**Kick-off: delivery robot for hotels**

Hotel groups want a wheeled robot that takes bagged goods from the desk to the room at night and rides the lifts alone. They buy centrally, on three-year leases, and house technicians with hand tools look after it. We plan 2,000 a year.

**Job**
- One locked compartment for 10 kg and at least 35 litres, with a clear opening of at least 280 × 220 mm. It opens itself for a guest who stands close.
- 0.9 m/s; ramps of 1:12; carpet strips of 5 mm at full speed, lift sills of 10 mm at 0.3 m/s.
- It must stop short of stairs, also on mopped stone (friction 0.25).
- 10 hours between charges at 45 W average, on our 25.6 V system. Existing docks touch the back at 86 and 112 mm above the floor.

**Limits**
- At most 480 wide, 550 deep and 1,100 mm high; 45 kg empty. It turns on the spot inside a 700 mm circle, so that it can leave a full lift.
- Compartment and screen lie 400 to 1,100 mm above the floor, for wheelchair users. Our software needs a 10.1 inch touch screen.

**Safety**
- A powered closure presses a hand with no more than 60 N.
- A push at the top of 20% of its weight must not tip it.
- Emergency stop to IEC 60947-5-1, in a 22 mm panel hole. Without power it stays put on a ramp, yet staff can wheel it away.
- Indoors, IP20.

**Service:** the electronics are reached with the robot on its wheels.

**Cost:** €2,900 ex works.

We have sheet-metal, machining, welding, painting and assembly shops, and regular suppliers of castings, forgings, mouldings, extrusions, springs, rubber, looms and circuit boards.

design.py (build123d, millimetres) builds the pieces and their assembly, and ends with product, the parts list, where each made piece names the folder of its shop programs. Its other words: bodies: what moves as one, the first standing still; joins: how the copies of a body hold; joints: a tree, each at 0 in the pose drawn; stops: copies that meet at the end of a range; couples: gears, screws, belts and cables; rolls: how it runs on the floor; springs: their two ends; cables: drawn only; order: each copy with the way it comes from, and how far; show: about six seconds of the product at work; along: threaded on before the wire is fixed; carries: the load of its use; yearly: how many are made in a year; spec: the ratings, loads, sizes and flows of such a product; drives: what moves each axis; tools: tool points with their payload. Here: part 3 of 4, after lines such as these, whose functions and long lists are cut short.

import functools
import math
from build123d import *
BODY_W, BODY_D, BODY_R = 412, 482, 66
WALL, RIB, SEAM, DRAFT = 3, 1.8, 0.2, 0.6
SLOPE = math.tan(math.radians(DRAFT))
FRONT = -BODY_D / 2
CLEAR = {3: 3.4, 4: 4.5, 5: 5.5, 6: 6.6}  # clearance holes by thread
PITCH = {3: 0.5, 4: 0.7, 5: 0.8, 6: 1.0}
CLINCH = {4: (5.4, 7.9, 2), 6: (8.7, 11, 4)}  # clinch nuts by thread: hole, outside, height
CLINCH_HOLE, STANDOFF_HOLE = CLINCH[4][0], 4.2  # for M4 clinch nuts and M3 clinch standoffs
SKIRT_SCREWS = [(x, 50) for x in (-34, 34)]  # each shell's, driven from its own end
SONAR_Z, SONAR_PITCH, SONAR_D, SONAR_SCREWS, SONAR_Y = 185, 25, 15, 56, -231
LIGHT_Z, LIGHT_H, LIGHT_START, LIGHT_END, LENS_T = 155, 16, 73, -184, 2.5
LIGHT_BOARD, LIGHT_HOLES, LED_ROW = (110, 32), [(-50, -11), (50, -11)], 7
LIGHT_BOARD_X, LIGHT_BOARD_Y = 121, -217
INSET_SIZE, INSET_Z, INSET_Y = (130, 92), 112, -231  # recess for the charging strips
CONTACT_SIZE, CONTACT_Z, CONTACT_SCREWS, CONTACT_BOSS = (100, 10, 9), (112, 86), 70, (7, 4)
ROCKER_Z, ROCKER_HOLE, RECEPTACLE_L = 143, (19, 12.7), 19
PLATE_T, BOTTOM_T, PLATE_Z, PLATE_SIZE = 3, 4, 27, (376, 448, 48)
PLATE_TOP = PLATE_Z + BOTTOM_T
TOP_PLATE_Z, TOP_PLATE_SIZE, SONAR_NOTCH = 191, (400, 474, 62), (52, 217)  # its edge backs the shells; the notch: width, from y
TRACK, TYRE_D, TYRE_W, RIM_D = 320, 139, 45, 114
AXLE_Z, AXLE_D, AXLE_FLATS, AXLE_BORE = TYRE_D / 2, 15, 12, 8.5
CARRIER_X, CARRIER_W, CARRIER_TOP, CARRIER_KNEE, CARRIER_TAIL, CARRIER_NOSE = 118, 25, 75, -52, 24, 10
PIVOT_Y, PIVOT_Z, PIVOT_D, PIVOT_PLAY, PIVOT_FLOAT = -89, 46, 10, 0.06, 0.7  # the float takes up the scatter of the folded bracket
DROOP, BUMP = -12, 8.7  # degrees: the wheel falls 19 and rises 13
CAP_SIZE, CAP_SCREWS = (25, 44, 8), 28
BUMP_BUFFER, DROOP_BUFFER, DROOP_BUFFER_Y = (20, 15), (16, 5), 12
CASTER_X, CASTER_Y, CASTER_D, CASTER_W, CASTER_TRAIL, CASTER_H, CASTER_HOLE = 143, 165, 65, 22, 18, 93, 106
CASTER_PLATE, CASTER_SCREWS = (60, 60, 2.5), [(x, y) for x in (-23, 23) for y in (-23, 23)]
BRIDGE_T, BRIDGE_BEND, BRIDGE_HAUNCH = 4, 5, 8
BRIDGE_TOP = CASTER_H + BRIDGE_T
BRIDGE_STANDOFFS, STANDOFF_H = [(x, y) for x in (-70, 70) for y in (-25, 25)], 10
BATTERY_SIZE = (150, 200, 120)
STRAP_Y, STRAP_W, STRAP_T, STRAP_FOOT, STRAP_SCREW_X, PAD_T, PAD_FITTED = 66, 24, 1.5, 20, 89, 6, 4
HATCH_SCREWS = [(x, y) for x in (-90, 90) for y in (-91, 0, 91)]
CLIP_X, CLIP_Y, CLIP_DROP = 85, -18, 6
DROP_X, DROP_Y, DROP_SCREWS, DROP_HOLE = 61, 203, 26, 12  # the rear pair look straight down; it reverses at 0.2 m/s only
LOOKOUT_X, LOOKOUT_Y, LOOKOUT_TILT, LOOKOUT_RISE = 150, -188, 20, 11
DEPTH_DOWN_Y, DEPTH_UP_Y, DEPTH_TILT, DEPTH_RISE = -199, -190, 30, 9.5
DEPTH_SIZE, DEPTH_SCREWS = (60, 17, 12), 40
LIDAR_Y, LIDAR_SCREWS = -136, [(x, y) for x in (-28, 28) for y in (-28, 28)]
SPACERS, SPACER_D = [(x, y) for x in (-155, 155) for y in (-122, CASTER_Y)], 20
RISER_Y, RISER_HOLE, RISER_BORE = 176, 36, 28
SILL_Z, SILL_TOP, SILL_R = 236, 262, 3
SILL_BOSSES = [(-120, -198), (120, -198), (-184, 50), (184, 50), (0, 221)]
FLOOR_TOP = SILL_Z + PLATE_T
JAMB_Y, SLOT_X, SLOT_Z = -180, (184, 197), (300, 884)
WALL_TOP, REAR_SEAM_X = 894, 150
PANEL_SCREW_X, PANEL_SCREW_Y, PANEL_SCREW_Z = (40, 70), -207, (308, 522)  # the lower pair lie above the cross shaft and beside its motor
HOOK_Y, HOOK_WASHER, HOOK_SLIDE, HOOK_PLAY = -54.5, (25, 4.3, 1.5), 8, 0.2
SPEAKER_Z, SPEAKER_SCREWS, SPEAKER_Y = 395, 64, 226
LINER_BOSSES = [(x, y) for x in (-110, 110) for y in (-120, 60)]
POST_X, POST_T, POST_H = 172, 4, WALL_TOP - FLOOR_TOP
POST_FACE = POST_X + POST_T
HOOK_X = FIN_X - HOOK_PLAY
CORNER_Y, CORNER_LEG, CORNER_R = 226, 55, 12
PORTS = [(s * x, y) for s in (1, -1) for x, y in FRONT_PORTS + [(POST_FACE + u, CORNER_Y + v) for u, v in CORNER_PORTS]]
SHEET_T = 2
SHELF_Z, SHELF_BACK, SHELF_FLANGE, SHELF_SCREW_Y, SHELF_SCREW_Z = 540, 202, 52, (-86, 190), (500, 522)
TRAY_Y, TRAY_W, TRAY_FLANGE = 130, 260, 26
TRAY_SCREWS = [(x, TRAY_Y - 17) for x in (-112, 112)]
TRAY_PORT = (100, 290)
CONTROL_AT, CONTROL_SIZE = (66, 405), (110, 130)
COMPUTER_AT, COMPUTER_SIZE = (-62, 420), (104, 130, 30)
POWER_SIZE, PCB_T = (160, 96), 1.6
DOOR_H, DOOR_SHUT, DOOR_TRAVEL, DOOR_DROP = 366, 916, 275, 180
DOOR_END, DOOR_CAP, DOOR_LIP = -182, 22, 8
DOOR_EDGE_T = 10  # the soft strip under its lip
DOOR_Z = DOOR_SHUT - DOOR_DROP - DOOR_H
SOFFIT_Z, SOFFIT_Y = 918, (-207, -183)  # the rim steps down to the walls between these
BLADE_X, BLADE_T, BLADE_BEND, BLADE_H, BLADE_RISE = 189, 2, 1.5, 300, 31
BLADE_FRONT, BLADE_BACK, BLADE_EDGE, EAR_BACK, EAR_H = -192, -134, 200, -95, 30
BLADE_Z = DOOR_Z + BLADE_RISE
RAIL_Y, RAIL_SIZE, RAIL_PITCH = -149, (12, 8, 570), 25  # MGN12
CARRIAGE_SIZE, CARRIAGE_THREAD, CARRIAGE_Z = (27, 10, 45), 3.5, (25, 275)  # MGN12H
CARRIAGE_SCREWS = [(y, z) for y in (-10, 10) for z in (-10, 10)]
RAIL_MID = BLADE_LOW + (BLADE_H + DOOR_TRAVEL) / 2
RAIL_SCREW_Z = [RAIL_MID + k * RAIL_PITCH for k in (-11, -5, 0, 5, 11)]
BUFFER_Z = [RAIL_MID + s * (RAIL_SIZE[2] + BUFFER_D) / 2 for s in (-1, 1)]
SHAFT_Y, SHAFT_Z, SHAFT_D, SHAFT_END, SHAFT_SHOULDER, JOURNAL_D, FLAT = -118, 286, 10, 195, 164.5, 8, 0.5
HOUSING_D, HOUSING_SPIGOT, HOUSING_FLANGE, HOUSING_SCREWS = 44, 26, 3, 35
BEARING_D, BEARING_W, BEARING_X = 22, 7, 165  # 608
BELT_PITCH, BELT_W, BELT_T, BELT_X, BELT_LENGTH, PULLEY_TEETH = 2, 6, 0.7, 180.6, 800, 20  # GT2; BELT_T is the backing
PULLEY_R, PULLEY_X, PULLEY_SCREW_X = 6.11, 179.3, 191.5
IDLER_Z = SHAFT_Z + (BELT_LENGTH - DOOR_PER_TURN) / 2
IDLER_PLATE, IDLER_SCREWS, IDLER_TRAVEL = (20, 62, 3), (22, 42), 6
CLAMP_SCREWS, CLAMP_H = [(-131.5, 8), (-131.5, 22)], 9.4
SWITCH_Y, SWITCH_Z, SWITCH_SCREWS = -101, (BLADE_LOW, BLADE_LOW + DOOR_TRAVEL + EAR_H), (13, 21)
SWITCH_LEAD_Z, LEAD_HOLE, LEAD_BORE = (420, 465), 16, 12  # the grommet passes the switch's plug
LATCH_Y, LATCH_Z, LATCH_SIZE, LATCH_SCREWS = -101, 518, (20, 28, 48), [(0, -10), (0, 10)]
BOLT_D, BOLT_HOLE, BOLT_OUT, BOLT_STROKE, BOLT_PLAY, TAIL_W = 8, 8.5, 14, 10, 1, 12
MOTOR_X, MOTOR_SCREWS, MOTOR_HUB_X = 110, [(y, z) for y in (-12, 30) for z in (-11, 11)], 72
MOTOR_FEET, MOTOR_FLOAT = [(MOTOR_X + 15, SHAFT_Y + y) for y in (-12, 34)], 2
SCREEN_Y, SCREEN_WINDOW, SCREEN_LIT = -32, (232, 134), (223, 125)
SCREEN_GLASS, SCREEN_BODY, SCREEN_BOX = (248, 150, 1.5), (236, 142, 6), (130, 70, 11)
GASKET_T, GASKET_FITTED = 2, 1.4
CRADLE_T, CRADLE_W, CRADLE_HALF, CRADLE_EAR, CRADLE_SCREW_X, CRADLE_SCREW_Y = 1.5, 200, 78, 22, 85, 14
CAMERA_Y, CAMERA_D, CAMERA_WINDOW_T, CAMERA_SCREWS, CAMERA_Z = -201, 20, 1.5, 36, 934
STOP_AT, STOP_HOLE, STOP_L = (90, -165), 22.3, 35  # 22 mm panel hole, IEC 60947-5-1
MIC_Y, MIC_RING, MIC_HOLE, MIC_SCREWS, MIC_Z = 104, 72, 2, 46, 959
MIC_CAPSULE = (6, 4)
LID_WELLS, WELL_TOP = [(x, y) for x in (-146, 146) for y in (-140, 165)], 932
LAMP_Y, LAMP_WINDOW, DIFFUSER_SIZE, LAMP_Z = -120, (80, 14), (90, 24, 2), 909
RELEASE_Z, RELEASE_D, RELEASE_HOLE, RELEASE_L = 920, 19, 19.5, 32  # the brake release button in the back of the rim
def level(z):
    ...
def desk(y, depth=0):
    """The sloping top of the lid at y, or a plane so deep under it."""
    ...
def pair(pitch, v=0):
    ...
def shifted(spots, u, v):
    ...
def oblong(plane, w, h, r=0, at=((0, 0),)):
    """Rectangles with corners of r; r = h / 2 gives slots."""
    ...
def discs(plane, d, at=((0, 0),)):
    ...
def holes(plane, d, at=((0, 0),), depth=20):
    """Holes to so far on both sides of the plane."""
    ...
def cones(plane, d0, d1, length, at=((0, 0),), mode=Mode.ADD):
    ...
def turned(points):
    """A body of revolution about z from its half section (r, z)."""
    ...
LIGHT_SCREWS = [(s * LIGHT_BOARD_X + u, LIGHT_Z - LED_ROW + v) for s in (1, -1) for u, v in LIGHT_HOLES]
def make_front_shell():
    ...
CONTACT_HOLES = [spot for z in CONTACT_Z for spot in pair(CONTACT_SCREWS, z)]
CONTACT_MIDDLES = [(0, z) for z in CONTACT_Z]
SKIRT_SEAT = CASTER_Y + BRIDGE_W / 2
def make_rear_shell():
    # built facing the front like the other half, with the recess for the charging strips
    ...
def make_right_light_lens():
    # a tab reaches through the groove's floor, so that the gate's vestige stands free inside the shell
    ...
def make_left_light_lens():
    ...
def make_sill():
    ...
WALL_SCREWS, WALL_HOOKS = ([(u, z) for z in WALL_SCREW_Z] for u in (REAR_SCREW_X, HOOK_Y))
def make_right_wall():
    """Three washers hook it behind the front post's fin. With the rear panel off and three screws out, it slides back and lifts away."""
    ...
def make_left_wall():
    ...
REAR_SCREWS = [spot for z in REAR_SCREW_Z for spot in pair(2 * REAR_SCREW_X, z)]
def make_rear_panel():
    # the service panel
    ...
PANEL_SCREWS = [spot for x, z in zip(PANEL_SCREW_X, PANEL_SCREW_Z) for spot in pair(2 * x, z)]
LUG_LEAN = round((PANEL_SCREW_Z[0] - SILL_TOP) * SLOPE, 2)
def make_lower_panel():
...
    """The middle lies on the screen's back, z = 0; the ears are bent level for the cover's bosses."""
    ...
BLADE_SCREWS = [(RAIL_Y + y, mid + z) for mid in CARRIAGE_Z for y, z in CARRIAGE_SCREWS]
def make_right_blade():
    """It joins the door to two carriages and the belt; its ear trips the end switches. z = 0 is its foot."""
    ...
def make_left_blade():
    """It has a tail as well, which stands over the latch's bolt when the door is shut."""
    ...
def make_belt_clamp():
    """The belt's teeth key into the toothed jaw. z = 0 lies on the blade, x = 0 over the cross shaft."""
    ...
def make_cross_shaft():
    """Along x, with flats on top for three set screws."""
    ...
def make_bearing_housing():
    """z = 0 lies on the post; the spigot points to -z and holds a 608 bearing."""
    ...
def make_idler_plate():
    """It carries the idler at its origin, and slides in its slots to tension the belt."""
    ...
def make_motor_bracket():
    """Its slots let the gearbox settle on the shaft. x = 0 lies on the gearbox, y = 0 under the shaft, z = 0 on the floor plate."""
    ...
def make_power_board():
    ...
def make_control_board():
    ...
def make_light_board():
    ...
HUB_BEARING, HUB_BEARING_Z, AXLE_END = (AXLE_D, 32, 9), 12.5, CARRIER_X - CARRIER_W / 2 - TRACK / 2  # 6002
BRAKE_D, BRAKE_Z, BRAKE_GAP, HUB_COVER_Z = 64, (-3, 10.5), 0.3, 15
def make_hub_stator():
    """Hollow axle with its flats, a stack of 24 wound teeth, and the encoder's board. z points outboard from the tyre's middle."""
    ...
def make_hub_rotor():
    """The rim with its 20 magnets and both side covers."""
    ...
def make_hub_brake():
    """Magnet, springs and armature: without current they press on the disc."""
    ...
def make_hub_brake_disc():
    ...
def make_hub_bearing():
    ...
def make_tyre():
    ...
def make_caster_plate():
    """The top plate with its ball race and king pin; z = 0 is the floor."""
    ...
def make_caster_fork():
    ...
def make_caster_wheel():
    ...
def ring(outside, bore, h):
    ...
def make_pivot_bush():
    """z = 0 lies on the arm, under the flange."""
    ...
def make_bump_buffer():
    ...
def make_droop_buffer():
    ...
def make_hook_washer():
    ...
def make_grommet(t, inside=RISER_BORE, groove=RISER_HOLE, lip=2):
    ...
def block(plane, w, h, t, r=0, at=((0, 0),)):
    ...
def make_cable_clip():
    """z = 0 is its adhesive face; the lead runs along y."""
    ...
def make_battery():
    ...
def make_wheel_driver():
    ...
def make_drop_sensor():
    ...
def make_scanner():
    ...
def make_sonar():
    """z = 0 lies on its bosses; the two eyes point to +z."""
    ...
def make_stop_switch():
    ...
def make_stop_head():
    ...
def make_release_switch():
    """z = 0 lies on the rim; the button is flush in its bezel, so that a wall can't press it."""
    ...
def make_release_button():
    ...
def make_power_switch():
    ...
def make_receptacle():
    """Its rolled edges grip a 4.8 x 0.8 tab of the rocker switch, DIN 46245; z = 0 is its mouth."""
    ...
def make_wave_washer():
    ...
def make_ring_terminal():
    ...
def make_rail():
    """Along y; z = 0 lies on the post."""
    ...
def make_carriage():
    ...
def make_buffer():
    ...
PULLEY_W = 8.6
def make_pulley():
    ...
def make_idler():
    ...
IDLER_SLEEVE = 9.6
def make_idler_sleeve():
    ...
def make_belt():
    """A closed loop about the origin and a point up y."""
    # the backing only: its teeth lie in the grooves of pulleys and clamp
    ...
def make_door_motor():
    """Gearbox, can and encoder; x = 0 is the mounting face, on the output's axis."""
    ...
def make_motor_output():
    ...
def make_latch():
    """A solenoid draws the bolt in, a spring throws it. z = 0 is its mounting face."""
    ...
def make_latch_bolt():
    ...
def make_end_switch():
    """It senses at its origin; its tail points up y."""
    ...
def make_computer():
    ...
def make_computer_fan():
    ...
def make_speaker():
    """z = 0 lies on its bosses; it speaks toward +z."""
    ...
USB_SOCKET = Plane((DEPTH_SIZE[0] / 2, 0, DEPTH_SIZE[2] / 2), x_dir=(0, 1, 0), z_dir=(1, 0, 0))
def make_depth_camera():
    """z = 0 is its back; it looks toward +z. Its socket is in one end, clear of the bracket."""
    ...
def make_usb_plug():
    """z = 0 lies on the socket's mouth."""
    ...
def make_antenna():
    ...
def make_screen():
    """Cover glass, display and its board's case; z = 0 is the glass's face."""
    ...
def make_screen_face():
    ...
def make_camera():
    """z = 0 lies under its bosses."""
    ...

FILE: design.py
def make_microphones():
    with BuildPart() as array:
        extrude(discs(level(0), MIC_RING + 10), amount=-PCB_T)
        holes(level(0), CLEAR[3], pair(MIC_SCREWS), 3)
        extrude(discs(level(0), MIC_CAPSULE[0], shifted(MIC_HOLES, 0, -MIC_Y)), amount=MIC_CAPSULE[1])
        block(level(-PCB_T), 10, 8, -7)
    return array.part


# ---------------------------------------------------------------- standard parts

HEADS = {"ISO7380": {3: (5.7, 1.65), 4: (7.6, 2.2), 5: (9.5, 2.75), 6: (10.5, 3.3)}, "ISO4762": {3: (5.5, 3), 5: (8.5, 5), 6: (10, 6)},
         "ISO7045": {3: (5.6, 2.4)}, "TAPPING": {2.9: (5.5, 2.4), 4.2: (8, 3.5)}}


def hexagon(plane, af):
    with BuildSketch(plane) as sketch:
        RegularPolygon(af / 2, 6, major_radius=False)
    return sketch.sketch


@functools.cache
def make_screw(name):
    """A screw by its standard name, such as "ISO7380 M4x8"."""
    kind, size = name.split()
    d, length = map(float, size.lstrip("M").split("x"))
    r, (head, k) = d / 2, HEADS[kind][d]
    point = (0.1 * d, 0.8 * d) if kind == "TAPPING" else (0.38 * d, 0.12 * d)
    side, crown = {"ISO7380": (0.15, 0.45), "ISO4762": (0.9, 0.9)}.get(kind, (0.5, 0.6))
    with BuildPart() as screw:
        turned([(0, -length), (point[0], -length), (r, point[1] - length), (r, 0), (head / 2, 0), (head / 2, side * k), (head / 4 * (1 + crown) + 0.1, (side + 1) / 2 * k), (crown * head / 2, k), (0, k)])
        if kind in ("ISO7380", "ISO4762"):
            extrude(hexagon(level(k), 0.62 * d), amount=-0.55 * k, mode=Mode.SUBTRACT)
        else:
            for w, h in ((d, d / 4), (d / 4, d)):
                extrude(oblong(level(k), w, h), amount=-0.55 * k, mode=Mode.SUBTRACT)
    return screw.part


def make_set_screw(d, length):
    with BuildPart() as screw:
        turned([(0, -length), (0.38 * d, -length), (d / 2, 0.12 * d - length), (d / 2, 0), (0, 0)])
        extrude(hexagon(level(0), d / 2), amount=-0.4 * length, mode=Mode.SUBTRACT)
    return screw.part


def make_bolt(d, length, af, k):
    with BuildPart() as bolt:
        turned([(0, -length), (0.4 * d, -length), (d / 2, 0.1 * d - length), (d / 2, 0), (0, 0)])
        extrude(hexagon(level(0), af), amount=k)
    return bolt.part


def make_nut(d, af, h, collar=0):
    with BuildPart() as nut:
        extrude(hexagon(level(0), af), amount=h)
        if collar:
            cones(level(h), af - 1, af - 3.2, collar)
        holes(level(0), d)
    return nut.part


def make_clinch_nut(d=4):
    hole, outside, h = CLINCH[d]
    with BuildPart() as nut:
        turned([(d / 2, -0.9), (hole / 2, -0.9), (hole / 2, 0), (outside / 2, 0), (outside / 2, h), (d / 2, h)])
    return nut.part


def make_standoff():
    return ring(STANDOFF_HOLE, 3, STANDOFF_H)


def make_bearing_inner():
    return ring(12.5, JOURNAL_D, BEARING_W)


def make_bearing_outer():
    with BuildPart() as outer:
        turned([(6.3, 0.3), (9.3, 0.3), (9.3, 0), (BEARING_D / 2, 0), (BEARING_D / 2, BEARING_W), (9.3, BEARING_W), (9.3, BEARING_W - 0.3), (6.3, BEARING_W - 0.3)])
    return outer.part


# ---------------------------------------------------------------- where the copies go

UP, DOWN, RIGHT, LEFT, BACK, FORE = (0, 0, 1), (0, 0, -1), (1, 0, 0), (-1, 0, 0), (0, 1, 0), (0, -1, 0)
SIDES = (1, -1)


def on_level(spots, z, way=1):
    """Places at (x, y) on a level, with their z up or down."""
    return [Pos(x, y, z) * Rot(90 - 90 * way, 0, 0) for x, y in spots]


def on_face(spots, y, way):
    """Places at (x, z) on a face across the robot, with their z toward the back (1) or the front, and their y up."""
    return [Location(Plane((x, y, z), x_dir=(-way, 0, 0), z_dir=(0, way, 0))) for x, z in spots]


def on_sides(spots, x, way=1, sides=SIDES):
    """Places at (y, z) on the right side and then on the left, with their z outward (1) or inward, and their y up."""
    return [Location(Plane((s * x, y, z), x_dir=(0, s * way, 0), z_dir=(s * way, 0, 0))) for s in sides for y, z in spots]


TOP_PLATE_TOP, RIM_FLOOR = TOP_PLATE_Z + PLATE_T, WALL_TOP + WALL
BASE_BOARD_Z, TRAY_BOARD_Y = CASTER_H + STANDOFF_H, TRAY_Y - SHEET_T + STANDOFF_H
BATTERY_TOP, HATCH_Z = PLATE_Z + BATTERY_SIZE[2], PLATE_Z - PLATE_T
SCREEN_PLACE = desk(SCREEN_Y, WALL + GASKET_FITTED).location
STOP_FACE = desk(STOP_AT[1])
STOP_PLACE = STOP_FACE.location * Pos(STOP_AT[0], 0, 0)
SONAR_BACK = SONAR_Y + 2
CONTACT_BACK = -INSET_Y - WALL
TERMINAL_Y, ROCKER_BACK = -INSET_Y - CONTACT_BOSS[1], -INSET_Y - 11
AXLES = on_sides([(0, AXLE_Z)], TRACK / 2)
PIVOT_AT, CHEEK_HALF = [(PIVOT_Y, PIVOT_Z)], SLEEVE_L / 2 + PLATE_T
CARRIERS = pair(2 * CARRIER_X)[::-1]
BUSH_PLACES = [on_sides(PIVOT_AT, CARRIER_X + way * CARRIER_W / 2, way, (s,))[0] for s in SIDES for way in (1, -1)]
LOOKOUT_PLACES = on_level([(s * LOOKOUT_X, LOOKOUT_Y) for s in SIDES], SILL_Z - SHEET_T / 2)
DROP_PLACES = [place * LOOKOUT_FACE.offset(SHEET_T / 2).location * Rot(0, 0, 90) for place in LOOKOUT_PLACES] + on_level([(s * DROP_X, DROP_Y) for s in SIDES], PLATE_TOP)
DEPTH_BRACKETS = [Pos(0, DEPTH_DOWN_Y, FLOOR_TOP + SHEET_T / 2), Pos(0, DEPTH_UP_Y, TOP_PLATE_Z - SHEET_T / 2) * Rot(0, 0, 180)]
DEPTH_PLACES = [bracket * DEPTH_FACE.location * Rot(0, turn, 0) * Pos(0, 0, SHEET_T / 2) for bracket, turn in zip(DEPTH_BRACKETS, (180, 0))]
USB_PLACES = [place * USB_SOCKET.location for place in DEPTH_PLACES]
RELEASE_PLACE = RELEASE_FACE.location
LATCH_PLACE = on_sides(LATCH_AT, POST_X - SHEET_T, sides=(-1,))[0]
SHAFT_AT = [(SHAFT_Y, SHAFT_Z)]
IDLER_AT, IDLER_FACE = [(SHAFT_Y, IDLER_Z)], POST_FACE + IDLER_PLATE[2]
LIGHT_PLACES = on_face(pair(2 * LIGHT_BOARD_X, LIGHT_Z - LED_ROW), LIGHT_BOARD_Y + PCB_T, -1) + on_level([(0, LAMP_Y + LED_ROW)], LAMP_Z + PCB_T, -1)
POWER_PLACE, DRIVER_PLACE = Pos(0, CASTER_Y, BASE_BOARD_Z), Pos(0, -CASTER_Y, BASE_BOARD_Z)
CONTROL_PLACE, COMPUTER_PLACE = on_face([CONTROL_AT, COMPUTER_AT], TRAY_BOARD_Y, 1)
ANTENNA_AT = (100, 470)
BRIDGE_BOARDS = [spot for e in (-1, 1) for spot in shifted(BRIDGE_STANDOFFS, 0, e * CASTER_Y)]

# every screw by its job: its standard name and its places. Those that go into metal have a nylon locking patch, except the terminals'
SCREWS = {
    "Side post screw": ("ISO7380 M6x16", on_level(SIDE_POSTS, PLATE_Z, -1)),
    "Pivot bracket screw": ("ISO7380 M5x8", on_level(CHEEK_FEET, PLATE_Z, -1)),
    "Pivot screw": ("ISO4762 M6x45", on_sides(PIVOT_AT, CARRIER_X + CHEEK_HALF)),
    "Caster screw": ("ISO7380 M6x16", on_level(CASTER_FEET, CASTER_H - CASTER_PLATE[2], -1)),
    "Spacer screw": ("ISO7380 M6x16", on_level(SPACERS, TOP_PLATE_Z, -1)),
    "Top plate screw": ("ISO7380 M6x16", on_level(SIDE_POSTS + DECK_POSTS, TOP_PLATE_TOP)),
    "Floor screw": ("ISO7380 M6x16", on_level(SPACERS, FLOOR_TOP)),
    "Cap screw": ("ISO4762 M5x20", on_level([(s * CARRIER_X, y) for s in SIDES for _, y in CAP_HOLES], CAP_Z + CAP_SIZE[2])),
    "Bridge screw": ("ISO7380 M4x10", on_level(BRIDGE_FEET, PLATE_TOP + BRIDGE_T)),

    "Strap screw": ("ISO7380 M4x8", on_level(STRAP_FEET, HATCH_Z, -1)),
    "Hatch screw": ("ISO7380 M4x8", on_level(HATCH_SCREWS, HATCH_Z, -1)),
    "Front shell screw": ("ISO7380 M4x10", on_face(SKIRT_SCREWS, -SKIRT_SEAT - WALL, -1)),
    "Rear shell screw": ("ISO7380 M4x10", on_face(SKIRT_SCREWS, SKIRT_SEAT + WALL, 1)),
    "Drop sensor screw": ("ISO7045 M3x6", [place * Pos(0, y, 3) for place in DROP_PLACES for y, _ in pair(DROP_SCREWS)]),
    "Sensor bracket screw": ("ISO7380 M4x8", on_level(LOOKOUT_SCREWS, SILL_Z - SHEET_T, -1)),
    "Depth camera screw": ("ISO7045 M3x6", [place * Pos(x, 0, -SHEET_T) * Rot(180, 0, 0) for place in DEPTH_PLACES for x, _ in pair(DEPTH_SCREWS)]),
    "Camera bracket screw": ("ISO7045 M3x6", on_level(DEPTH_DOWN_FEET, SILL_Z, -1) + on_level(DEPTH_UP_FEET, TOP_PLATE_TOP)),
    "Base board screw": ("ISO7045 M3x6", on_level(BRIDGE_BOARDS[:4], BASE_BOARD_Z + 2) + on_level(BRIDGE_BOARDS[4:], BASE_BOARD_Z + PCB_T)),
    "Tray board screw": ("ISO7045 M3x6", on_face(CONTROL_FEET, TRAY_BOARD_Y + PCB_T, 1) + on_face(COMPUTER_FEET, TRAY_BOARD_Y + 2, 1)),
    "Scanner screw": ("ISO7045 M3x8", on_level(shifted(LIDAR_SCREWS, 0, LIDAR_Y), TOP_PLATE_Z, -1)),
    "Contact screw": ("ISO7045 M3x8", on_face(CONTACT_HOLES, CONTACT_BACK, -1)),
    "Terminal screw": ("ISO7045 M3x6", on_face(CONTACT_MIDDLES, TERMINAL_Y - 0.8 - 0.5, -1)),
    "Sonar screw": ("TAPPING 2.9x9.5", [p for e in (-1, 1) for p in on_face(pair(SONAR_SCREWS, SONAR_Z), -e * (SONAR_BACK + 2), -e)]),
    "Light screw": ("TAPPING 2.9x9.5", on_face(LIGHT_SCREWS, LIGHT_BOARD_Y + PCB_T, 1) + on_level(LAMP_SCREWS, LAMP_Z + PCB_T)),
    "Sill screw": ("TAPPING 4.2x16", on_level(SILL_BOSSES, SILL_Z, -1)),
    "Post foot screw": ("ISO7380 M5x16", on_level(PORTS, SILL_Z, -1)),
    "Post head screw": ("ISO7380 M5x16", on_level(PORTS, RIM_FLOOR + SHEET_T)),
    "Tray screw": ("ISO7380 M4x8", on_level(TRAY_SCREWS, FLOOR_TOP + SHEET_T) + on_level(TRAY_SCREWS, SHELF_Z)),
    "Shelf screw": ("ISO7380 M4x8", on_sides(SHELF_SCREWS, POST_FACE)),
    "Panel screw": ("TAPPING 4.2x16", on_face(PANEL_SCREWS[:2], PANEL_SCREW_Y + WALL - LUG_LEAN, 1) + on_face(PANEL_SCREWS[2:], PANEL_SCREW_Y + SHEET_T, 1)),
    "Motor screw": ("ISO7380 M4x8", on_sides(shifted(MOTOR_SCREWS, SHAFT_Y, SHAFT_Z), MOTOR_X + SHEET_T, sides=(1,))),
    "Bracket screw": ("ISO7380 M4x8", on_level(MOTOR_FEET, FLOOR_TOP + SHEET_T)),
    "Housing screw": ("ISO7380 M4x8", on_sides(HOUSING_FEET, POST_FACE + HOUSING_FLANGE)),
    "Tension screw": ("ISO7380 M4x8", on_sides(IDLER_FEET, IDLER_FACE)),
    "Idler screw": ("ISO7380 M5x20", on_sides(IDLER_AT, IDLER_FACE + IDLER_SLEEVE)),
    "Rail screw": ("ISO4762 M3x8", on_sides([(RAIL_Y, z) for z in RAIL_SCREW_Z], POST_FACE + RAIL_SIZE[1] - 4.5)),
    "Switch screw": ("ISO7045 M3x8", on_sides(SWITCH_FEET, POST_FACE + 4, sides=(1,))),
    "Door screw": ("TAPPING 2.9x9.5", on_face(shifted(DOOR_SCREWS, 0, DOOR_Z), BLADE_FRONT + BLADE_T, 1)),
    "Carriage screw": ("ISO7380 M3x5", on_sides(shifted(BLADE_SCREWS, 0, BLADE_Z), BLADE_X + BLADE_T)),
    "Clamp screw": ("TAPPING 2.9x9.5", on_sides(shifted(CLAMP_SCREWS, 0, BLADE_Z), BLADE_X + BLADE_T)),
    "Latch screw": ("ISO7045 M3x12", on_sides(LATCH_FEET, POST_FACE, sides=(-1,))),
    "Wall screw": ("ISO7380 M4x8", on_face([(s * x, z) for s in SIDES for x, z in WALL_SCREWS], CORNER_Y + WALL, 1)),
    "Hook screw": ("TAPPING 4.2x13", on_sides(WALL_HOOKS, HOOK_X - HOOK_WASHER[2], -1)),
    "Liner screw": ("TAPPING 2.9x9.5", on_level(LINER_BOSSES, SHELF_Z - SHEET_T, -1)),
    "Cradle screw": ("TAPPING 2.9x8", [p for x, y, z in CRADLE_SCREWS for p in on_level([(x, y)], z - CRADLE_T, -1)]),
    "Camera screw": ("TAPPING 2.9x9.5", on_level(pair(CAMERA_SCREWS, CAMERA_Y), CAMERA_Z - PCB_T, -1)),
    "Microphone screw": ("TAPPING 2.9x8", on_level(pair(MIC_SCREWS, MIC_Y), MIC_Z - PCB_T, -1)),
    "Lid screw": ("TAPPING 4.2x16", on_level(LID_WELLS, WELL_TOP - WALL, -1)),
    "Rear fitting screw": ("TAPPING 2.9x9.5", on_face(pair(SPEAKER_SCREWS, SPEAKER_Z), SPEAKER_Y - 2, -1)),
    "Rear panel screw": ("ISO7380 M4x8", on_face(REAR_SCREWS, CORNER_Y + WALL, 1)),
}
CLINCH_NUTS = [*on_level(TRAY_SCREWS + MOTOR_FEET, SILL_Z, -1), *on_level(TRAY_SCREWS, TRAY_TOP - SHEET_T, -1), *on_sides(SHELF_SCREWS, POST_X - SHEET_T, -1),
               *on_level(STRAP_FEET, PLATE_Z + STRAP_T), *on_level(LOOKOUT_SCREWS, FLOOR_TOP), *on_face(SKIRT_SCREWS, SKIRT_SEAT - BRIDGE_T, -1),
               *on_face(SKIRT_SCREWS, BRIDGE_T - SKIRT_SEAT, 1)]
STANDOFFS = on_level(BRIDGE_BOARDS, CASTER_H) + on_face(CONTROL_FEET + COMPUTER_FEET, TRAY_Y - SHEET_T, 1)


def each(places, piece):
    return [place * piece for place in places]


def screws(job):
    name, places = SCREWS[job]
    return each(places, make_screw(name))


if __name__ == "__main__":
    assembly = Compound(children=[
        Pos(0, 0, PLATE_Z) * make_bottom_plate(),  # Bottom plate-1
        *each(on_level([(0, -CASTER_Y), (0, CASTER_Y)], PLATE_TOP), make_caster_bridge()),  # Caster bridge
        *each(on_level(CASTERS, 0), make_caster_plate()),  # Caster plate
        *each(on_level(CASTERS, 0), make_caster_fork()),  # Caster fork
        *each([Pos(x, y + CASTER_TRAIL, CASTER_D / 2) * Rot(0, 90, 0) for x, y in CASTERS], make_caster_wheel()),  # Caster wheel
        *each(on_level(CASTER_NUTS, BRIDGE_TOP), make_nut(6, 10, 5.2, 1.8)),  # Caster nut
        *each(on_level(DECK_POSTS, BRIDGE_TOP), make_deck_post()),  # Deck post
        *each(on_level(SIDE_POSTS, PLATE_TOP), make_side_post()),  # Side post
        *each(on_level(CARRIERS, PLATE_TOP), make_pivot_bracket()),  # Pivot bracket
        *each(on_sides(PIVOT_AT, CARRIER_X - SLEEVE_L / 2), make_pivot_sleeve()),  # Pivot sleeve
        *each(on_sides(PIVOT_AT, CARRIER_X - CHEEK_HALF, -1), make_nut(6, 10, 5.2, 1.8)),  # Pivot nut
        *each(BUSH_PLACES, make_pivot_bush()),  # Pivot bush
        *each(on_level(CARRIERS, 0), make_wheel_carrier()),  # Wheel carrier
        *each(on_level(CARRIERS, CAP_Z), make_axle_cap()),  # Axle cap
        *each(on_level(shifted(CARRIERS, 0, DROOP_BUFFER_Y), PLATE_TOP, -1), make_droop_buffer()),  # Droop buffer
        *each(on_level(SPRINGS, CARRIER_TOP), make_bump_buffer()),  # Bump buffer
        *each(on_level(SPRINGS, CARRIER_TOP), make_wheel_spring()),  # Wheel spring
        *each(on_level(SPRINGS, SEAT_Z), make_spring_seat()),  # Spring seat
        *each(on_level(SPRINGS, TOP_PLATE_Z, -1), make_clinch_nut(6)),  # Preload nut
        *each(on_level(SPRINGS, TOP_PLATE_TOP), make_bolt(6, 60, 10, 4)),  # Preload screw
        *each(AXLES, make_hub_stator()),  # Hub stator
        *each(AXLES, make_hub_rotor()),  # Hub rotor
        *each([axle * Pos(0, 0, BRAKE_Z[0]) for axle in AXLES], make_hub_brake()),  # Hub brake
        *each([axle * Pos(0, 0, BRAKE_Z[1] + BRAKE_GAP) for axle in AXLES], make_hub_brake_disc()),  # Hub brake disc
        *each([axle * Pos(0, 0, z) for axle in AXLES for z in (HUB_BEARING_Z, -HUB_BEARING_Z - HUB_BEARING[2])], make_hub_bearing()),  # Hub bearing
        *each(AXLES, make_tyre()),  # Tyre
        Pos(0, 0, HATCH_Z) * make_battery_hatch(),  # Battery hatch-1
        Pos(0, 0, PLATE_Z) * make_battery(),  # Battery-1
        *each(on_level([(0, -STRAP_Y), (0, STRAP_Y)], PLATE_Z), make_battery_strap()),  # Battery strap
        *each(on_level([(0, -STRAP_Y), (0, STRAP_Y)], BATTERY_TOP + PAD_FITTED - PAD_T), make_battery_pad()),  # Battery pad
        DRIVER_PLACE * make_wheel_driver(),  # Wheel driver-1
        POWER_PLACE * make_power_board(),  # Power board-1
        *each(DROP_PLACES, make_drop_sensor()),  # Drop sensor
        *each(LOOKOUT_PLACES, make_sensor_bracket()),  # Sensor bracket
        *each(DEPTH_BRACKETS, make_camera_bracket()),  # Camera bracket
        *each(DEPTH_PLACES, make_depth_camera()),  # Depth camera
        *each(USB_PLACES, make_usb_plug()),  # Camera plug
        Pos(0, 0, TOP_PLATE_Z) * make_top_plate(),  # Top plate-1
        *each(on_level([(s * CLIP_X, CLIP_Y) for s in SIDES], TOP_PLATE_Z, -1), make_cable_clip()),  # Cable clip
        Pos(0, LIDAR_Y, TOP_PLATE_TOP) * make_scanner(),  # Laser scanner-1
        *each(on_level(SPACERS, TOP_PLATE_TOP), make_body_spacer()),  # Body spacer
        *each([Pos(0, RISER_Y, z) for z in (TOP_PLATE_Z, SILL_Z)], make_grommet(PLATE_T)),  # Riser grommet
        Location() * make_front_shell(),  # Front shell-1
        Rot(0, 0, 180) * make_rear_shell(),  # Rear shell-1
        Location() * make_right_light_lens(),  # Right light lens-1
        Location() * make_left_light_lens(),  # Left light lens-1
        *each(LIGHT_PLACES, make_light_board()),  # Light board
        *each([p for e in (-1, 1) for p in on_face([(0, SONAR_Z)], -e * SONAR_BACK, e)], make_sonar()),  # Sonar
        STOP_PLACE * make_stop_switch(),  # Stop switch-1
        STOP_PLACE * make_stop_head(),  # Stop button-1
        STOP_PLACE * Pos(0, 0, -WALL - 6) * make_nut(22, 27, 6),  # Stop switch nut-1
        *each(on_face(CONTACT_MIDDLES, -INSET_Y, 1), make_charge_contact()),  # Charge contact
        *each(on_face(CONTACT_MIDDLES, TERMINAL_Y, -1), Rot(0, 0, 180) * make_ring_terminal()),  # Ring terminal
        *each(on_face(CONTACT_MIDDLES, TERMINAL_Y - 0.8, -1), make_wave_washer()),  # Terminal washer
        on_face([(0, ROCKER_Z)], -INSET_Y, 1)[0] * make_power_switch(),  # Power switch-1
        *each(on_face(pair(7, ROCKER_Z), ROCKER_BACK, 1), make_receptacle()),  # Switch plug
        Pos(0, 0, SILL_Z) * make_floor_plate(),  # Floor plate-1
        Location() * make_sill(),  # Sill-1
        Pos(0, 0, FLOOR_TOP) * make_right_post(),  # Right post-1
        Pos(0, 0, FLOOR_TOP) * make_left_post(),  # Left post-1
        *each([Pos(s * POST_FACE, CORNER_Y, FLOOR_TOP) * Rot(0, 0, 45 - 45 * s) for s in SIDES], make_rear_post()),  # Rear post
        Pos(0, TRAY_Y, FLOOR_TOP) * make_board_tray(),  # Board tray-1
        on_face([TRAY_PORT], TRAY_Y, -1)[0] * make_grommet(SHEET_T),  # Tray grommet-1
        CONTROL_PLACE * make_control_board(),  # Control board-1
        COMPUTER_PLACE * make_computer(),  # Computer-1
        COMPUTER_PLACE * Pos(8, 0, COMPUTER_SIZE[2]) * make_computer_fan(),  # Computer fan-1
        Pos(0, 0, SHELF_Z) * make_shelf(),  # Shelf-1
        Location() * make_lower_panel(),  # Lower panel-1
        Pos(MOTOR_X, SHAFT_Y, FLOOR_TOP) * make_motor_bracket(),  # Motor bracket-1
        Pos(MOTOR_X, SHAFT_Y, SHAFT_Z) * make_door_motor(),  # Door motor-1
        Pos(MOTOR_X, SHAFT_Y, SHAFT_Z) * make_motor_output(),  # Door motor output-1
        Pos(MOTOR_HUB_X, SHAFT_Y, SHAFT_Z + SHAFT_D / 2 - FLAT + 5) * make_set_screw(4, 5),  # Motor set screw-1
        Pos(0, SHAFT_Y, SHAFT_Z) * make_cross_shaft(),  # Cross shaft-1
        *each(on_sides(SHAFT_AT, POST_FACE), make_bearing_housing()),  # Bearing housing
        *each(on_sides(SHAFT_AT, BEARING_X), make_bearing_outer()),  # Bearing outer ring
        *each(on_sides(SHAFT_AT, BEARING_X), make_bearing_inner()),  # Bearing inner ring
        *each(on_sides(SHAFT_AT, PULLEY_X), make_pulley()),  # Pulley
        *each(on_level([(s * PULLEY_SCREW_X, SHAFT_Y) for s in SIDES], SHAFT_Z + JOURNAL_D / 2 - FLAT + 4), make_set_screw(3, 4)),  # Pulley set screw
        *each(on_sides(IDLER_AT, POST_FACE), make_idler_plate()),  # Idler plate
        *each(on_sides(IDLER_AT, IDLER_FACE), make_idler_sleeve()),  # Idler sleeve
        *each(on_sides(IDLER_AT, PULLEY_X), make_idler()),  # Idler
        *each(on_sides(IDLER_AT, POST_FACE, -1), make_nut(5, 8, 4.7, 1.5)),  # Idler nut
        *each(on_sides(SHAFT_AT, BELT_X), make_belt()),  # Belt
        *each(on_sides([(RAIL_Y, RAIL_MID)], POST_FACE), make_rail()),  # Rail
        *each(on_sides([(RAIL_Y, BLADE_Z + z) for z in CARRIAGE_Z], POST_FACE), make_carriage()),  # Carriage
        *each(on_sides([(RAIL_Y, z) for z in BUFFER_Z], POST_FACE), make_buffer()),  # Buffer
        *each([p * Rot(0, 0, 180 * k) for k, p in enumerate(on_sides([(SWITCH_Y, z) for z in SWITCH_Z], POST_FACE, sides=(1,)))], make_end_switch()),  # End switch
        *each(on_sides([(SWITCH_Y, z) for z in SWITCH_LEAD_Z], POST_X, sides=(1,)), make_grommet(POST_T, LEAD_BORE, LEAD_HOLE, 1)),  # Post grommet
        *each([Location(Plane((s * BLADE_X, SHAFT_Y, BLADE_Z + EAR_H / 2), x_dir=BACK, z_dir=(-s, 0, 0))) for s in SIDES], make_belt_clamp()),  # Belt clamp
        Pos(0, 0, BLADE_Z) * make_right_blade(),  # Right blade-1
        Pos(0, 0, BLADE_Z) * make_left_blade(),  # Left blade-1
        Pos(0, 0, DOOR_Z) * make_door(),  # Door-1
        Pos(0, 0, DOOR_Z - DOOR_EDGE_T) * make_door_edge(),  # Door edge-1
        LATCH_PLACE * make_latch(),  # Latch-1
        LATCH_PLACE * make_latch_bolt(),  # Latch bolt-1
        Pos(0, FRONT + DOOR_CAP, DOOR_Z + DOOR_H + (FRONT + DOOR_CAP - SOFFIT_Y[0] + 1) * SLOPE) * Rot(DRAFT, 0, 0) * make_door_seal(),  # Door seal-1
        Location() * make_right_wall(),  # Right wall-1
        Location() * make_left_wall(),  # Left wall-1
        *each(on_level([(s * (BODY_W / 2 - WALL - SEAM - STRIP_SIZE[0] / 2), JAMB_Y + WALL + STRIP_SIZE[1] / 2) for s in SIDES], SLOT_Z[0] - 5), make_slot_strip()),  # Slot strip
        *each(on_sides(WALL_HOOKS, HOOK_X, -1), make_hook_washer()),  # Hook washer
        *each(on_sides([ANTENNA_AT], BODY_W / 2 - WALL, -1), make_antenna()),  # Antenna
        Location() * make_bay_liner(),  # Bay liner-1
        Location() * make_lid_rim(),  # Lid rim-1
        RELEASE_PLACE * make_release_switch(),  # Release switch-1
        RELEASE_PLACE * make_release_button(),  # Release button-1
        RELEASE_PLACE * Pos(0, 0, -WALL - 4) * make_nut(RELEASE_D, 22, 4),  # Release switch nut-1
        Pos(0, LAMP_Y, RIM_FLOOR) * make_lamp_diffuser(),  # Lamp diffuser-1
        Pos(0, 0, RIM_FLOOR) * make_top_frame(),  # Top frame-1
        Location() * make_lid_cover(),  # Lid cover-1
        desk(CAMERA_Y, CAMERA_WINDOW_T).location * make_camera_window(),  # Camera window-1
        desk(SCREEN_Y, WALL + GASKET_T).location * make_screen_gasket(),  # Screen gasket-1
        SCREEN_PLACE * make_screen(),  # Touch screen-1
        SCREEN_PLACE * make_screen_face(),  # Screen face-1
        SCREEN_PLACE * Pos(0, 0, -SCREEN_GLASS[2] - SCREEN_BODY[2]) * make_screen_cradle(),  # Screen cradle-1
        Pos(0, CAMERA_Y, CAMERA_Z) * make_camera(),  # Camera-1
        Pos(0, MIC_Y, MIC_Z) * make_microphones(),  # Microphone ring-1
        Location() * make_rear_panel(),  # Rear panel-1
        on_face([(0, SPEAKER_Z)], SPEAKER_Y, 1)[0] * make_speaker(),  # Speaker-1
        *each(CLINCH_NUTS, make_clinch_nut()),  # Clinch nut
        *each(STANDOFFS, make_standoff()),  # Standoff
        *screws("Side post screw"),  # Side post screw
        *screws("Pivot bracket screw"),  # Pivot bracket screw
        *screws("Pivot screw"),  # Pivot screw
        *screws("Caster screw"),  # Caster screw
        *screws("Spacer screw"),  # Spacer screw
        *screws("Top plate screw"),  # Top plate screw
        *screws("Floor screw"),  # Floor screw
        *screws("Cap screw"),  # Cap screw
        *screws("Bridge screw"),  # Bridge screw
        *screws("Strap screw"),  # Strap screw
        *screws("Hatch screw"),  # Hatch screw
        *screws("Front shell screw"),  # Front shell screw
        *screws("Rear shell screw"),  # Rear shell screw
        *screws("Drop sensor screw"),  # Drop sensor screw
        *screws("Sensor bracket screw"),  # Sensor bracket screw
        *screws("Depth camera screw"),  # Depth camera screw
        *screws("Camera bracket screw"),  # Camera bracket screw
        *screws("Base board screw"),  # Base board screw
        *screws("Tray board screw"),  # Tray board screw
        *screws("Scanner screw"),  # Scanner screw
        *screws("Contact screw"),  # Contact screw
        *screws("Terminal screw"),  # Terminal screw
        *screws("Sonar screw"),  # Sonar screw
        *screws("Light screw"),  # Light screw
        *screws("Sill screw"),  # Sill screw
        *screws("Post foot screw"),  # Post foot screw
        *screws("Post head screw"),  # Post head screw
        *screws("Tray screw"),  # Tray screw
        *screws("Shelf screw"),  # Shelf screw
        *screws("Panel screw"),  # Panel screw
        *screws("Motor screw"),  # Motor screw
        *screws("Bracket screw"),  # Bracket screw
        *screws("Housing screw"),  # Housing screw
        *screws("Tension screw"),  # Tension screw
        *screws("Idler screw"),  # Idler screw
        *screws("Rail screw"),  # Rail screw
        *screws("Switch screw"),  # Switch screw
        *screws("Door screw"),  # Door screw
        *screws("Carriage screw"),  # Carriage screw
        *screws("Clamp screw"),  # Clamp screw
        *screws("Latch screw"),  # Latch screw
        *screws("Wall screw"),  # Wall screw
        *screws("Hook screw"),  # Hook screw
        *screws("Liner screw"),  # Liner screw
        *screws("Cradle screw"),  # Cradle screw
        *screws("Camera screw"),  # Camera screw
        *screws("Microphone screw"),  # Microphone screw
        *screws("Lid screw"),  # Lid screw
        *screws("Rear fitting screw"),  # Rear fitting screw
        *screws("Rear panel screw"),  # Rear panel screw
    ])


# ---------------------------------------------------------------- the product


def copies(name, *numbers):
    """copies("Pin", 4) is Pin-1 to Pin-4; copies("Pin", 3, 4) is Pin-3 to Pin-4."""
    first, last = numbers if len(numbers) == 2 else (1, *numbers)
    return [f"{name}-{k}" for k in range(first, last + 1)]


def one(*names):
    return [f"{name}-1" for name in names]


def made(material, finish, folder=None, **more):
    return {"folder": folder, "material": material, "finish": finish, **more}


def bought(name, finish, material, grams, **more):
    return {"bought": name, "finish": finish, "material": material, "grams": grams, **more}


def threads(d, spots, start, end, male=False, pitch=None):
    """Threads of a bought unit, from each spot plus start to each spot plus end."""
    return [{"male": male, "d": d, "pitch": pitch or PITCH[d], "from": list(Vector(spot) + start), "to": list(Vector(spot) + end)} for spot in spots]


WHITE, BLUE, BLACK, OPAL = "#ecebe6 plastic", "#2a3c58 paint", "black plastic", "#f4f8ff plastic"
ALUMINIUM, SHEET_ALUMINIUM, PROFILE, STEEL = "aluminium 6061-T6", "aluminium 5052-H32", "aluminium 6063-T6", "steel DC01"
HUB_MOTOR = "brushless hub motor 5.5 inch 24 V 150 W, 3 N m rated, 9 N m peak, encoder 4096 lines, spring-applied brake 3 N m, IP54"
CASTER = "swivel castor 65 mm with top plate 60 x 60, holes 46 x 46, 60 kg"
GEARMOTOR = "worm gear motor 24 V 15 W, 30:1, 150 rpm, 0.4 N m, hollow output 10, Hall encoder"
LATCH = "solenoid bolt 24 V 6 W, stroke 10, locked without current"
GUIDE_RAIL = "linear guide MGN12, 570 long, with two H carriages"
IDLER = "idler pulley GT2 20 teeth with ball bearings, bore 5"
STOP = "emergency stop button 22 mm, latching, 2 NC contacts, 24 V 3 A"
RELEASE = "push button 19 mm, momentary, 2 NO contacts, 36 V 3 A"
SCREEN = "touch screen 10.1 inch 12 V 6 W with USB hub"
COMPUTER = "navigation computer 12 V 15 W with fan, 4G, Wi-Fi and lift radio"
ORIGIN = [(0, 0, 0)]

PIECES = {
    **{name: made("PC-ABS", WHITE) for name in ("Front shell", "Rear shell", "Sill", "Right wall", "Left wall", "Rear panel", "Bay liner", "Lid rim", "Lid cover")},
    "Door": made("PC-ABS", BLUE),
    "Lower panel": made("PC-ABS", BLUE),
    "Right light lens": made("PC", OPAL),
    "Left light lens": made("PC", OPAL),
    "Belt clamp": made("PA6-GF30", BLACK),
    "Camera window": made("acrylic", "#101014 plastic"),
    "Lamp diffuser": made("acrylic", OPAL),
    "Door seal": made("foam", "white foam"),
    "Door edge": made("foam", "#2a3c58 foam"),
    "Screen gasket": made("foam", "black foam"),
    "Battery pad": made("foam", "black foam"),
    "Bottom plate": made("mild steel S235", "zinc steel"),

    "Axle cap": made("mild steel S235", "zinc steel"),
    "Pivot bracket": made("mild steel S235", "zinc steel"),
    "Idler plate": made("mild steel S235", "zinc steel"),
    **{name: made(STEEL, "zinc steel") for name in ("Battery strap", "Motor bracket", "Screen cradle")},
    **{name: made(STEEL, "blackened steel") for name in ("Right blade", "Left blade", "Sensor bracket", "Camera bracket")},
    **{name: made(SHEET_ALUMINIUM, "aluminium") for name in ("Caster bridge", "Battery hatch", "Floor plate", "Shelf", "Board tray", "Top frame")},
    "Top plate": made(SHEET_ALUMINIUM, "black anodised aluminium"),
    **{name: made(PROFILE, "black anodised aluminium") for name in ("Right post", "Left post")},
    "Slot strip": made("PC-ABS", BLACK),  # it grows with the wall that it is bonded to
    "Rear post": made(PROFILE, "aluminium"),
    **{name: made(ALUMINIUM, "aluminium") for name in ("Deck post", "Side post", "Wheel carrier", "Spring seat", "Bearing housing")},
    "Body spacer": made(ALUMINIUM, "black anodised aluminium"),
    "Pivot sleeve": made("stainless steel 303", "stainless steel"),
    "Cross shaft": made("stainless steel 303", "stainless steel"),
    "Wheel spring": made("spring steel", "spring steel"),
    "Charge contact": made("brass C360", "nickel"),
    "Power board": made("FR4", "green"),
    "Control board": made("FR4", "green"),
    "Light board": made("FR4", "white"),
    "Hub stator": bought(HUB_MOTOR, "copper", "steel", 950),
    "Hub rotor": bought(HUB_MOTOR, "black paint", "aluminium", 750),
    "Hub brake": bought(HUB_MOTOR, "steel", "steel", 220),
    "Hub brake disc": bought(HUB_MOTOR, "steel", "steel", 40),
    "Hub bearing": bought(HUB_MOTOR, "steel", "steel", 30),
    "Tyre": bought(HUB_MOTOR, "black rubber", "rubber", 250),
    "Caster plate": bought(CASTER, "zinc steel", "steel", 100),
    "Caster fork": bought(CASTER, "zinc steel", "steel", 125),
    "Caster wheel": bought(CASTER, "grey plastic", "polyurethane", 75),
    "Caster nut": {"bought": "ISO7040 M6"},
    "Idler nut": {"bought": "ISO7040 M5"},
    "Hook washer": bought("mudguard washer 4.3 x 25 x 1.5", "zinc steel", "steel", 5.6),
    "Cable clip": bought("adhesive cable clip for 6 mm", BLACK, "plastic", 1),
    "Pivot nut": {"bought": "ISO7040 M6"},
    "Preload nut": {"bought": "CLINCH M6"},
    "Preload screw": {"bought": "ISO4017 M6x60"},
    "Pivot bush": bought("flanged sintered bronze bush 10 x 13 x 10, flange 16 x 1.5", "bronze", "bronze", 4.5),
    "Bump buffer": bought("rubber buffer 20 x 15 with M6 stud", "black rubber", "rubber", 11, threads=threads(6, ORIGIN, (0, 0, 0), (0, 0, -10), True)),
    "Droop buffer": {"bought": "FOOT {}x{}".format(*DROOP_BUFFER)},
    "Battery": bought("LiFePO4 battery pack 25.6 V 20 Ah 30 A with protection board, thermistor and CAN", "#2456b0 plastic", "plastic", 4600),
    "Wheel driver": bought("dual hub motor servo driver 24 V, 2 x 15 A, CAN", "dark grey paint", "aluminium", 380),
    "Drop sensor": bought("infrared time-of-flight drop sensor 5 V 0.2 W, RS485", BLACK, "plastic", 8),
    "Laser scanner": bought("2D laser scanner 5 V 2.5 W, 30 m, USB", BLACK, "plastic", 190, threads=threads(3, LIDAR_SCREWS, (0, 0, 0), (0, 0, 7))),
    "Sonar": bought("ultrasonic sensor with two eyes 5 V 0.2 W, RS485", "#1c1816 plastic", "plastic", 15),
    "Stop switch": bought(STOP, BLACK, "plastic", 25, threads=threads(22, ORIGIN, (0, 0, 0), (0, 0, -14), True, 1)),
    "Stop button": bought(STOP, "#a8241c plastic", "plastic", 6),
    "Stop switch nut": bought("panel nut M22x1", BLACK, "plastic", 2, threads=threads(22, ORIGIN, (0, 0, 0), (0, 0, 6), False, 1)),
    "Release switch": bought(RELEASE, "stainless steel", "steel", 18, threads=threads(RELEASE_D, ORIGIN, (0, 0, 0), (0, 0, -14), True, 1)),
    "Release button": bought(RELEASE, "stainless steel", "steel", 3),
    "Release switch nut": bought("panel nut M19x1", "nickel", "brass", 4, threads=threads(RELEASE_D, ORIGIN, (0, 0, 0), (0, 0, 4), False, 1)),
    "Power switch": {"bought": "SWITCH rocker"},
    "Ring terminal": bought("ring terminal M3 for 1.5 mm2", "tin", "copper", 1),
    "Terminal washer": {"bought": "DIN137 M3"},
    "Switch plug": bought("insulated receptacle 4.8 x 0.8", "red plastic", "brass", 1),
    "Riser grommet": bought("rubber grommet 28 for a hole of 36 in 3 mm", "black rubber", "rubber", 4),
    "Tray grommet": bought("rubber grommet 28 for a hole of 36 in 2 mm", "black rubber", "rubber", 4),
    "Post grommet": bought("rubber grommet 12 for a hole of 16 in 4 mm", "black rubber", "rubber", 1.2),
    "Computer": bought(COMPUTER, "aluminium", "aluminium", 420),
    "Computer fan": bought(COMPUTER, BLACK, "plastic", 15),
    "Door motor": bought(GEARMOTOR, "zinc steel", "steel", 330, threads=threads(4, [(0, y, z) for y, z in MOTOR_SCREWS], (0, 0, 0), (-8, 0, 0))),
    "Door motor output": bought(GEARMOTOR, "steel", "steel", 35, threads=threads(4, [(MOTOR_HUB_X - MOTOR_X, 0, 0)], (0, 0, 9.5), (0, 0, SHAFT_D / 2))),
    "Motor set screw": {"bought": "ISO4026 M4x5"},
    "Pulley set screw": {"bought": "ISO4026 M3x4"},
    "Bearing outer ring": {"bought": "BEARING 608"},
    "Bearing inner ring": {"bought": "BEARING 608"},
    "Pulley": bought("toothed pulley GT2 20 teeth, bore 8", "aluminium", "aluminium", 5, threads=threads(3, [(0, 0, PULLEY_SCREW_X - PULLEY_X)], (0, 8, 0), (0, JOURNAL_D / 2, 0))),
    "Idler": bought(IDLER, "aluminium", "aluminium", 3),
    "Idler sleeve": bought(IDLER, "steel", "steel", 2),
    "Belt": bought("toothed belt GT2, 6 wide, 800 long", "black rubber", "rubber", 7),
    "Rail": bought(GUIDE_RAIL, "steel", "steel", 370),
    "Carriage": bought(GUIDE_RAIL, "steel", "steel", 54, threads=threads(3, CARRIAGE_SCREWS, (0, 0, BLADE_X - POST_FACE), (0, 0, BLADE_X - POST_FACE - CARRIAGE_THREAD))),
    "Buffer": bought("rubber buffer 12 x 10 with M4 stud", "black rubber", "rubber", 3, threads=threads(4, ORIGIN, (0, 0, 0), (0, 0, -5), True)),
    "Latch": bought(LATCH, "zinc steel", "steel", 120, threads=threads(3, LATCH_SCREWS, (0, 0, 0), (0, 0, -8))),
    "Latch bolt": bought(LATCH, "steel", "steel", 20),
    "End switch": bought("inductive proximity switch 12 V 0.1 W, 4 mm", "orange plastic", "plastic", 5),
    "Antenna": bought("adhesive antenna for 4G, Wi-Fi and lift radio", BLACK, "plastic", 5),
    "Touch screen": bought(SCREEN, "black glass", "glass", 430),
    "Screen face": bought(SCREEN, "#d8e2f4 plastic", "glass", 70),
    "Camera": bought("USB camera module 5 V 0.7 W", BLACK, "plastic", 12),
    "Microphone ring": bought("ring of six microphones 5 V 0.5 W, USB", "green plastic", "plastic", 20),
    "Speaker": bought("speaker 50 mm 4 ohm 5 W", BLACK, "steel", 70),
    "Depth camera": bought("depth camera 5 V 2.2 W, 90 x 58 degrees, USB-C socket in one end", BLACK, "plastic", 25, threads=threads(3, pair(DEPTH_SCREWS), (0, 0, 0), (0, 0, 5))),
    "Camera plug": bought("USB-C plug, moulded on its lead", BLACK, "plastic", 3),
    "Clinch nut": {"bought": "CLINCH M4"},
    "Standoff": {"bought": f"STANDOFF M3x{STANDOFF_H}"},
    **{job: {"bought": name} for job, (name, _) in SCREWS.items()},
}
for name, piece in PIECES.items():
    if "folder" in piece:
        piece["folder"] = name.lower().replace(" ", "_")

HANDS = list(enumerate(("right", "left"), 1))
BODIES = {
    "frame": [],
    "door": one("Door", "Door seal", "Door edge", "Right blade", "Left blade") + copies("Carriage", 4) + copies("Belt clamp", 2) + copies("Door screw", 8) + copies("Carriage screw", 16) + copies("Clamp screw", 4),
    "latch": one("Latch bolt"),
    "cross shaft": one("Cross shaft", "Door motor output", "Motor set screw") + copies("Pulley", 2) + copies("Pulley set screw", 2) + copies("Bearing inner ring", 2),
    **{f"{hand} idler": [f"Idler-{k}"] for k, hand in HANDS},
    **{f"{hand} carrier": [f"{n}-{k}" for n in ("Wheel carrier", "Axle cap", "Bump buffer", "Hub stator", "Hub brake")] + copies("Pivot bush", 2 * k - 1, 2 * k) + copies("Cap screw", 2 * k - 1, 2 * k) for k, hand in HANDS},
    **{f"{hand} wheel": [f"Hub rotor-{k}", f"Hub brake disc-{k}", f"Tyre-{k}"] + copies("Hub bearing", 2 * k - 1, 2 * k) for k, hand in HANDS},
    **{f"caster fork {k}": [f"Caster fork-{k}"] for k in range(1, 5)},
    **{f"caster wheel {k}": [f"Caster wheel-{k}"] for k in range(1, 5)},
}


def joint(name, kind, on, at, axis, moves=None, **more):
    return {"name": name, "type": kind, "on": on, "moves": moves or name, "at": list(at), "axis": list(axis), **more}


DOOR_OPEN = DOOR_DROP - DOOR_TRAVEL
JOINTS = [
    joint("door", "slide", "frame", (0, RAIL_Y, BLADE_Z + BLADE_H / 2), UP, range=[DOOR_OPEN, DOOR_DROP]),
    joint("latch", "slide", "frame", (-POST_X, LATCH_Y, LATCH_Z), LEFT, range=[0, BOLT_STROKE], after={"door": DOOR_DROP}),
    joint("cross shaft", "hinge", "frame", (0, SHAFT_Y, SHAFT_Z), LEFT),
    *[joint(f"{hand} idler", "hinge", "frame", (s * (PULLEY_X + PULLEY_W / 2), SHAFT_Y, IDLER_Z), LEFT) for s, (_, hand) in zip(SIDES, HANDS)],
    *[joint(f"{hand} springing", "hinge", "frame", (s * CARRIER_X, PIVOT_Y, PIVOT_Z), RIGHT, f"{hand} carrier", range=[DROOP, BUMP]) for s, (_, hand) in zip(SIDES, HANDS)],
    *[joint(f"{hand} wheel", "hinge", f"{hand} carrier", (s * TRACK / 2, 0, AXLE_Z), RIGHT) for s, (_, hand) in zip(SIDES, HANDS)],
    *[joint(f"caster swivel {k}", "hinge", "frame", (x, y, CASTER_H - 7), UP, f"caster fork {k}") for k, (x, y) in enumerate(CASTERS, 1)],
    *[joint(f"caster wheel {k}", "hinge", f"caster fork {k}", (x, y + CASTER_TRAIL, CASTER_D / 2), RIGHT) for k, (x, y) in enumerate(CASTERS, 1)],
]

JOINS = [
    *[[f"Pivot bush-{k}", f"Wheel carrier-{(k + 1) // 2}", "press"] for k in range(1, 5)],
    *[[f"Bearing outer ring-{k}", f"Bearing housing-{k}", "glue"] for k in (1, 2)],
    ["Bearing inner ring-1", "Cross shaft-1", "glue"],
    *[[f"Clinch nut-{k}", host, "press"] for k, host in enumerate(4 * ["Floor plate-1"] + 2 * ["Board tray-1"] + 8 * ["Shelf-1"] + 2 * ["Battery strap-1"] + 2 * ["Battery strap-2"]
                                                                + 4 * ["Floor plate-1"] + 2 * ["Caster bridge-2"] + 2 * ["Caster bridge-1"], 1)],
    *[[f"Preload nut-{k}", "Top plate-1", "press"] for k in (1, 2)],
    *[[f"Droop buffer-{k}", "Bottom plate-1", "glue"] for k in (1, 2)],
    *[[f"Standoff-{k}", host, "press"] for k, host in enumerate(4 * ["Caster bridge-1"] + 4 * ["Caster bridge-2"] + 8 * ["Board tray-1"], 1)],
    *[[f"Battery pad-{k}", f"Battery strap-{k}", "glue"] for k in (1, 2)],
    *[[f"Cable clip-{k}", "Top plate-1", "glue"] for k in (1, 2)],
    *[[f"{name}-{k}", f"{hand.title()} wall-1", "glue"] for k, hand in HANDS for name in ("Slot strip", "Antenna")],
    *[[f"{hand.title()} light lens-1", "Front shell-1", "glue"] for _, hand in HANDS],
    ["Door seal-1", "Door-1", "glue"], ["Door edge-1", "Door-1", "glue"], ["Lamp diffuser-1", "Lid rim-1", "glue"], ["Camera window-1", "Lid cover-1", "glue"], ["Screen gasket-1", "Lid cover-1", "glue"],
    *[[f"Switch plug-{k}", "Power switch-1", "press"] for k in (1, 2)],
    *[[f"Camera plug-{k}", f"Depth camera-{k}", "press"] for k in (1, 2)],
    ["Screen gasket-1", "Touch screen-1", "glue"], ["Power switch-1", "Rear shell-1", "snap"],
    ["Riser grommet-1", "Top plate-1", "snap"], ["Riser grommet-2", "Floor plate-1", "snap"], ["Tray grommet-1", "Board tray-1", "snap"],
    *[[f"Post grommet-{k}", "Right post-1", "snap"] for k in (1, 2)],
]


# The electrics
# Battery, 25.6 V, 30 A: its own flying leads to the back of the power board and the 25 A fuse; it reports its current by CAN. The charge contacts feed it through a fuse and two diodes, 5 A.
#   A 2k2 bleeder takes what those diodes leak: off the dock the strips stay dead, and the controller sees that it has left.
# Stop rail, 25.6 V, 0.8 A: from the switched rail through the stop button's first contact ("stop" lead); its second contact tells the controller.
#   It feeds the coils of K1, K2 and K3 and, through a diode, both wheel brakes ("brake" leads). The controller switches their other ends, so either it or the button stops the robot,
#   and releasing the button restarts nothing until the screen is touched. The brakes close by spring, 3 N m each, and are held open at a third of their power.
# Release rail, 25.6 V, 0.7 A: from the battery through a 2 A fuse of its own, ahead of the power switch, to the button in the back of the lid ("release" lead).
#   While it is held, its two contacts put both brakes across the battery, and the robot can be wheeled away: stopped, switched off or with a hung controller. The diode keeps the relays dead.
#   The controller parks and shuts the computer down at 10% charge, which leaves over two hours of release; 24 V on the charge contacts serves as well.
# Drive rail, 25.6 V, 21 A: through K1 and K2 in series. K3 closes with K1 and charges the rail through 10 ohm and a 0.3 A PTC, which holds the resistor under 4 W; then K2 bridges them.
#   The stop opens all three, so one welded contact leaves the rail dead. The controller tries the relays in turn at each start, and measures the rail.
#   A diode round the contacts returns braking current to the battery when they are open.
#   Hub motors and their encoders: the wheel driver ("wheels" and "wheel bus" leads), by the two motor leads: 15 A in the windings at peak torque,
#   10 A each at most from the battery. In service they brake electrically.
#   Door motor and its encoder: the DRV8871 on the control board, limited to 0.5 A going up and 0.3 A going down, by the "door" lead. The door turns back when the encoder slows.
# Switched rail, 25.6 V, 3 A: through the power switch ("switch" lead) to the converters of both boards.
#   Base, 12 V, 0.3 A: the two light boards, which the control board switches. Base, 5 V, 0.25 A: two sonars and four drop sensors, on one RS485 bus.
#   Body, 12 V, 3 A: computer and its fan ("computer" lead), screen (its lead from the computer), end switches, the bay's lamp; from it 5 V and 3.3 V for the controller.
#   Latch, 0.25 A: a transistor on the control board draws its bolt while the door moves ("latch" lead).
#   Scanner, both depth cameras and speaker hang on the computer, camera and microphones on the screen's hub.
# The "body" and "signals" trunks join the two boards through the riser. One mounting screw of each board bonds its frame to the battery's minus.
# CAN and RS485 each have a TVS array at the control board's "signals" socket.
# Plugs of one size on a board have the same pins. The rear shell's leads are unplugged at the board's back edge with the shell drawn back 120;
# they are too short to reach a caster, however they hang.
# With the rear shell off, the front shell's three leads are unplugged at the power board, and at their front ends once that shell is drawn forward; they are tied to no others.
# Leads that stand still are tied into bundles


def lead(d, colour, *corners, start="frame"):
    """A cable through the corners, each rounded to just over three diameters."""
    points = [Vector(c) for c in corners]
    ways = [(b - a).normalized() for a, b in zip(points, points[1:])]
    through = [(points[0], ways[0])]
    for corner, a, b in zip(points[1:], ways, ways[1:]):
        reach = 3.15 * d * math.tan(math.radians(a.get_angle(b)) / 2)
        through += [(corner - a * reach, a), (corner + b * reach, b)]
    through.append((points[-1], ways[-1]))
    return {"d": d, "finish": f"{colour} rubber", "through": [[start if k < 2 else "frame", [round(v, 1) for v in p], [round(v, 3) for v in way]] for k, (p, way) in enumerate(through)]}
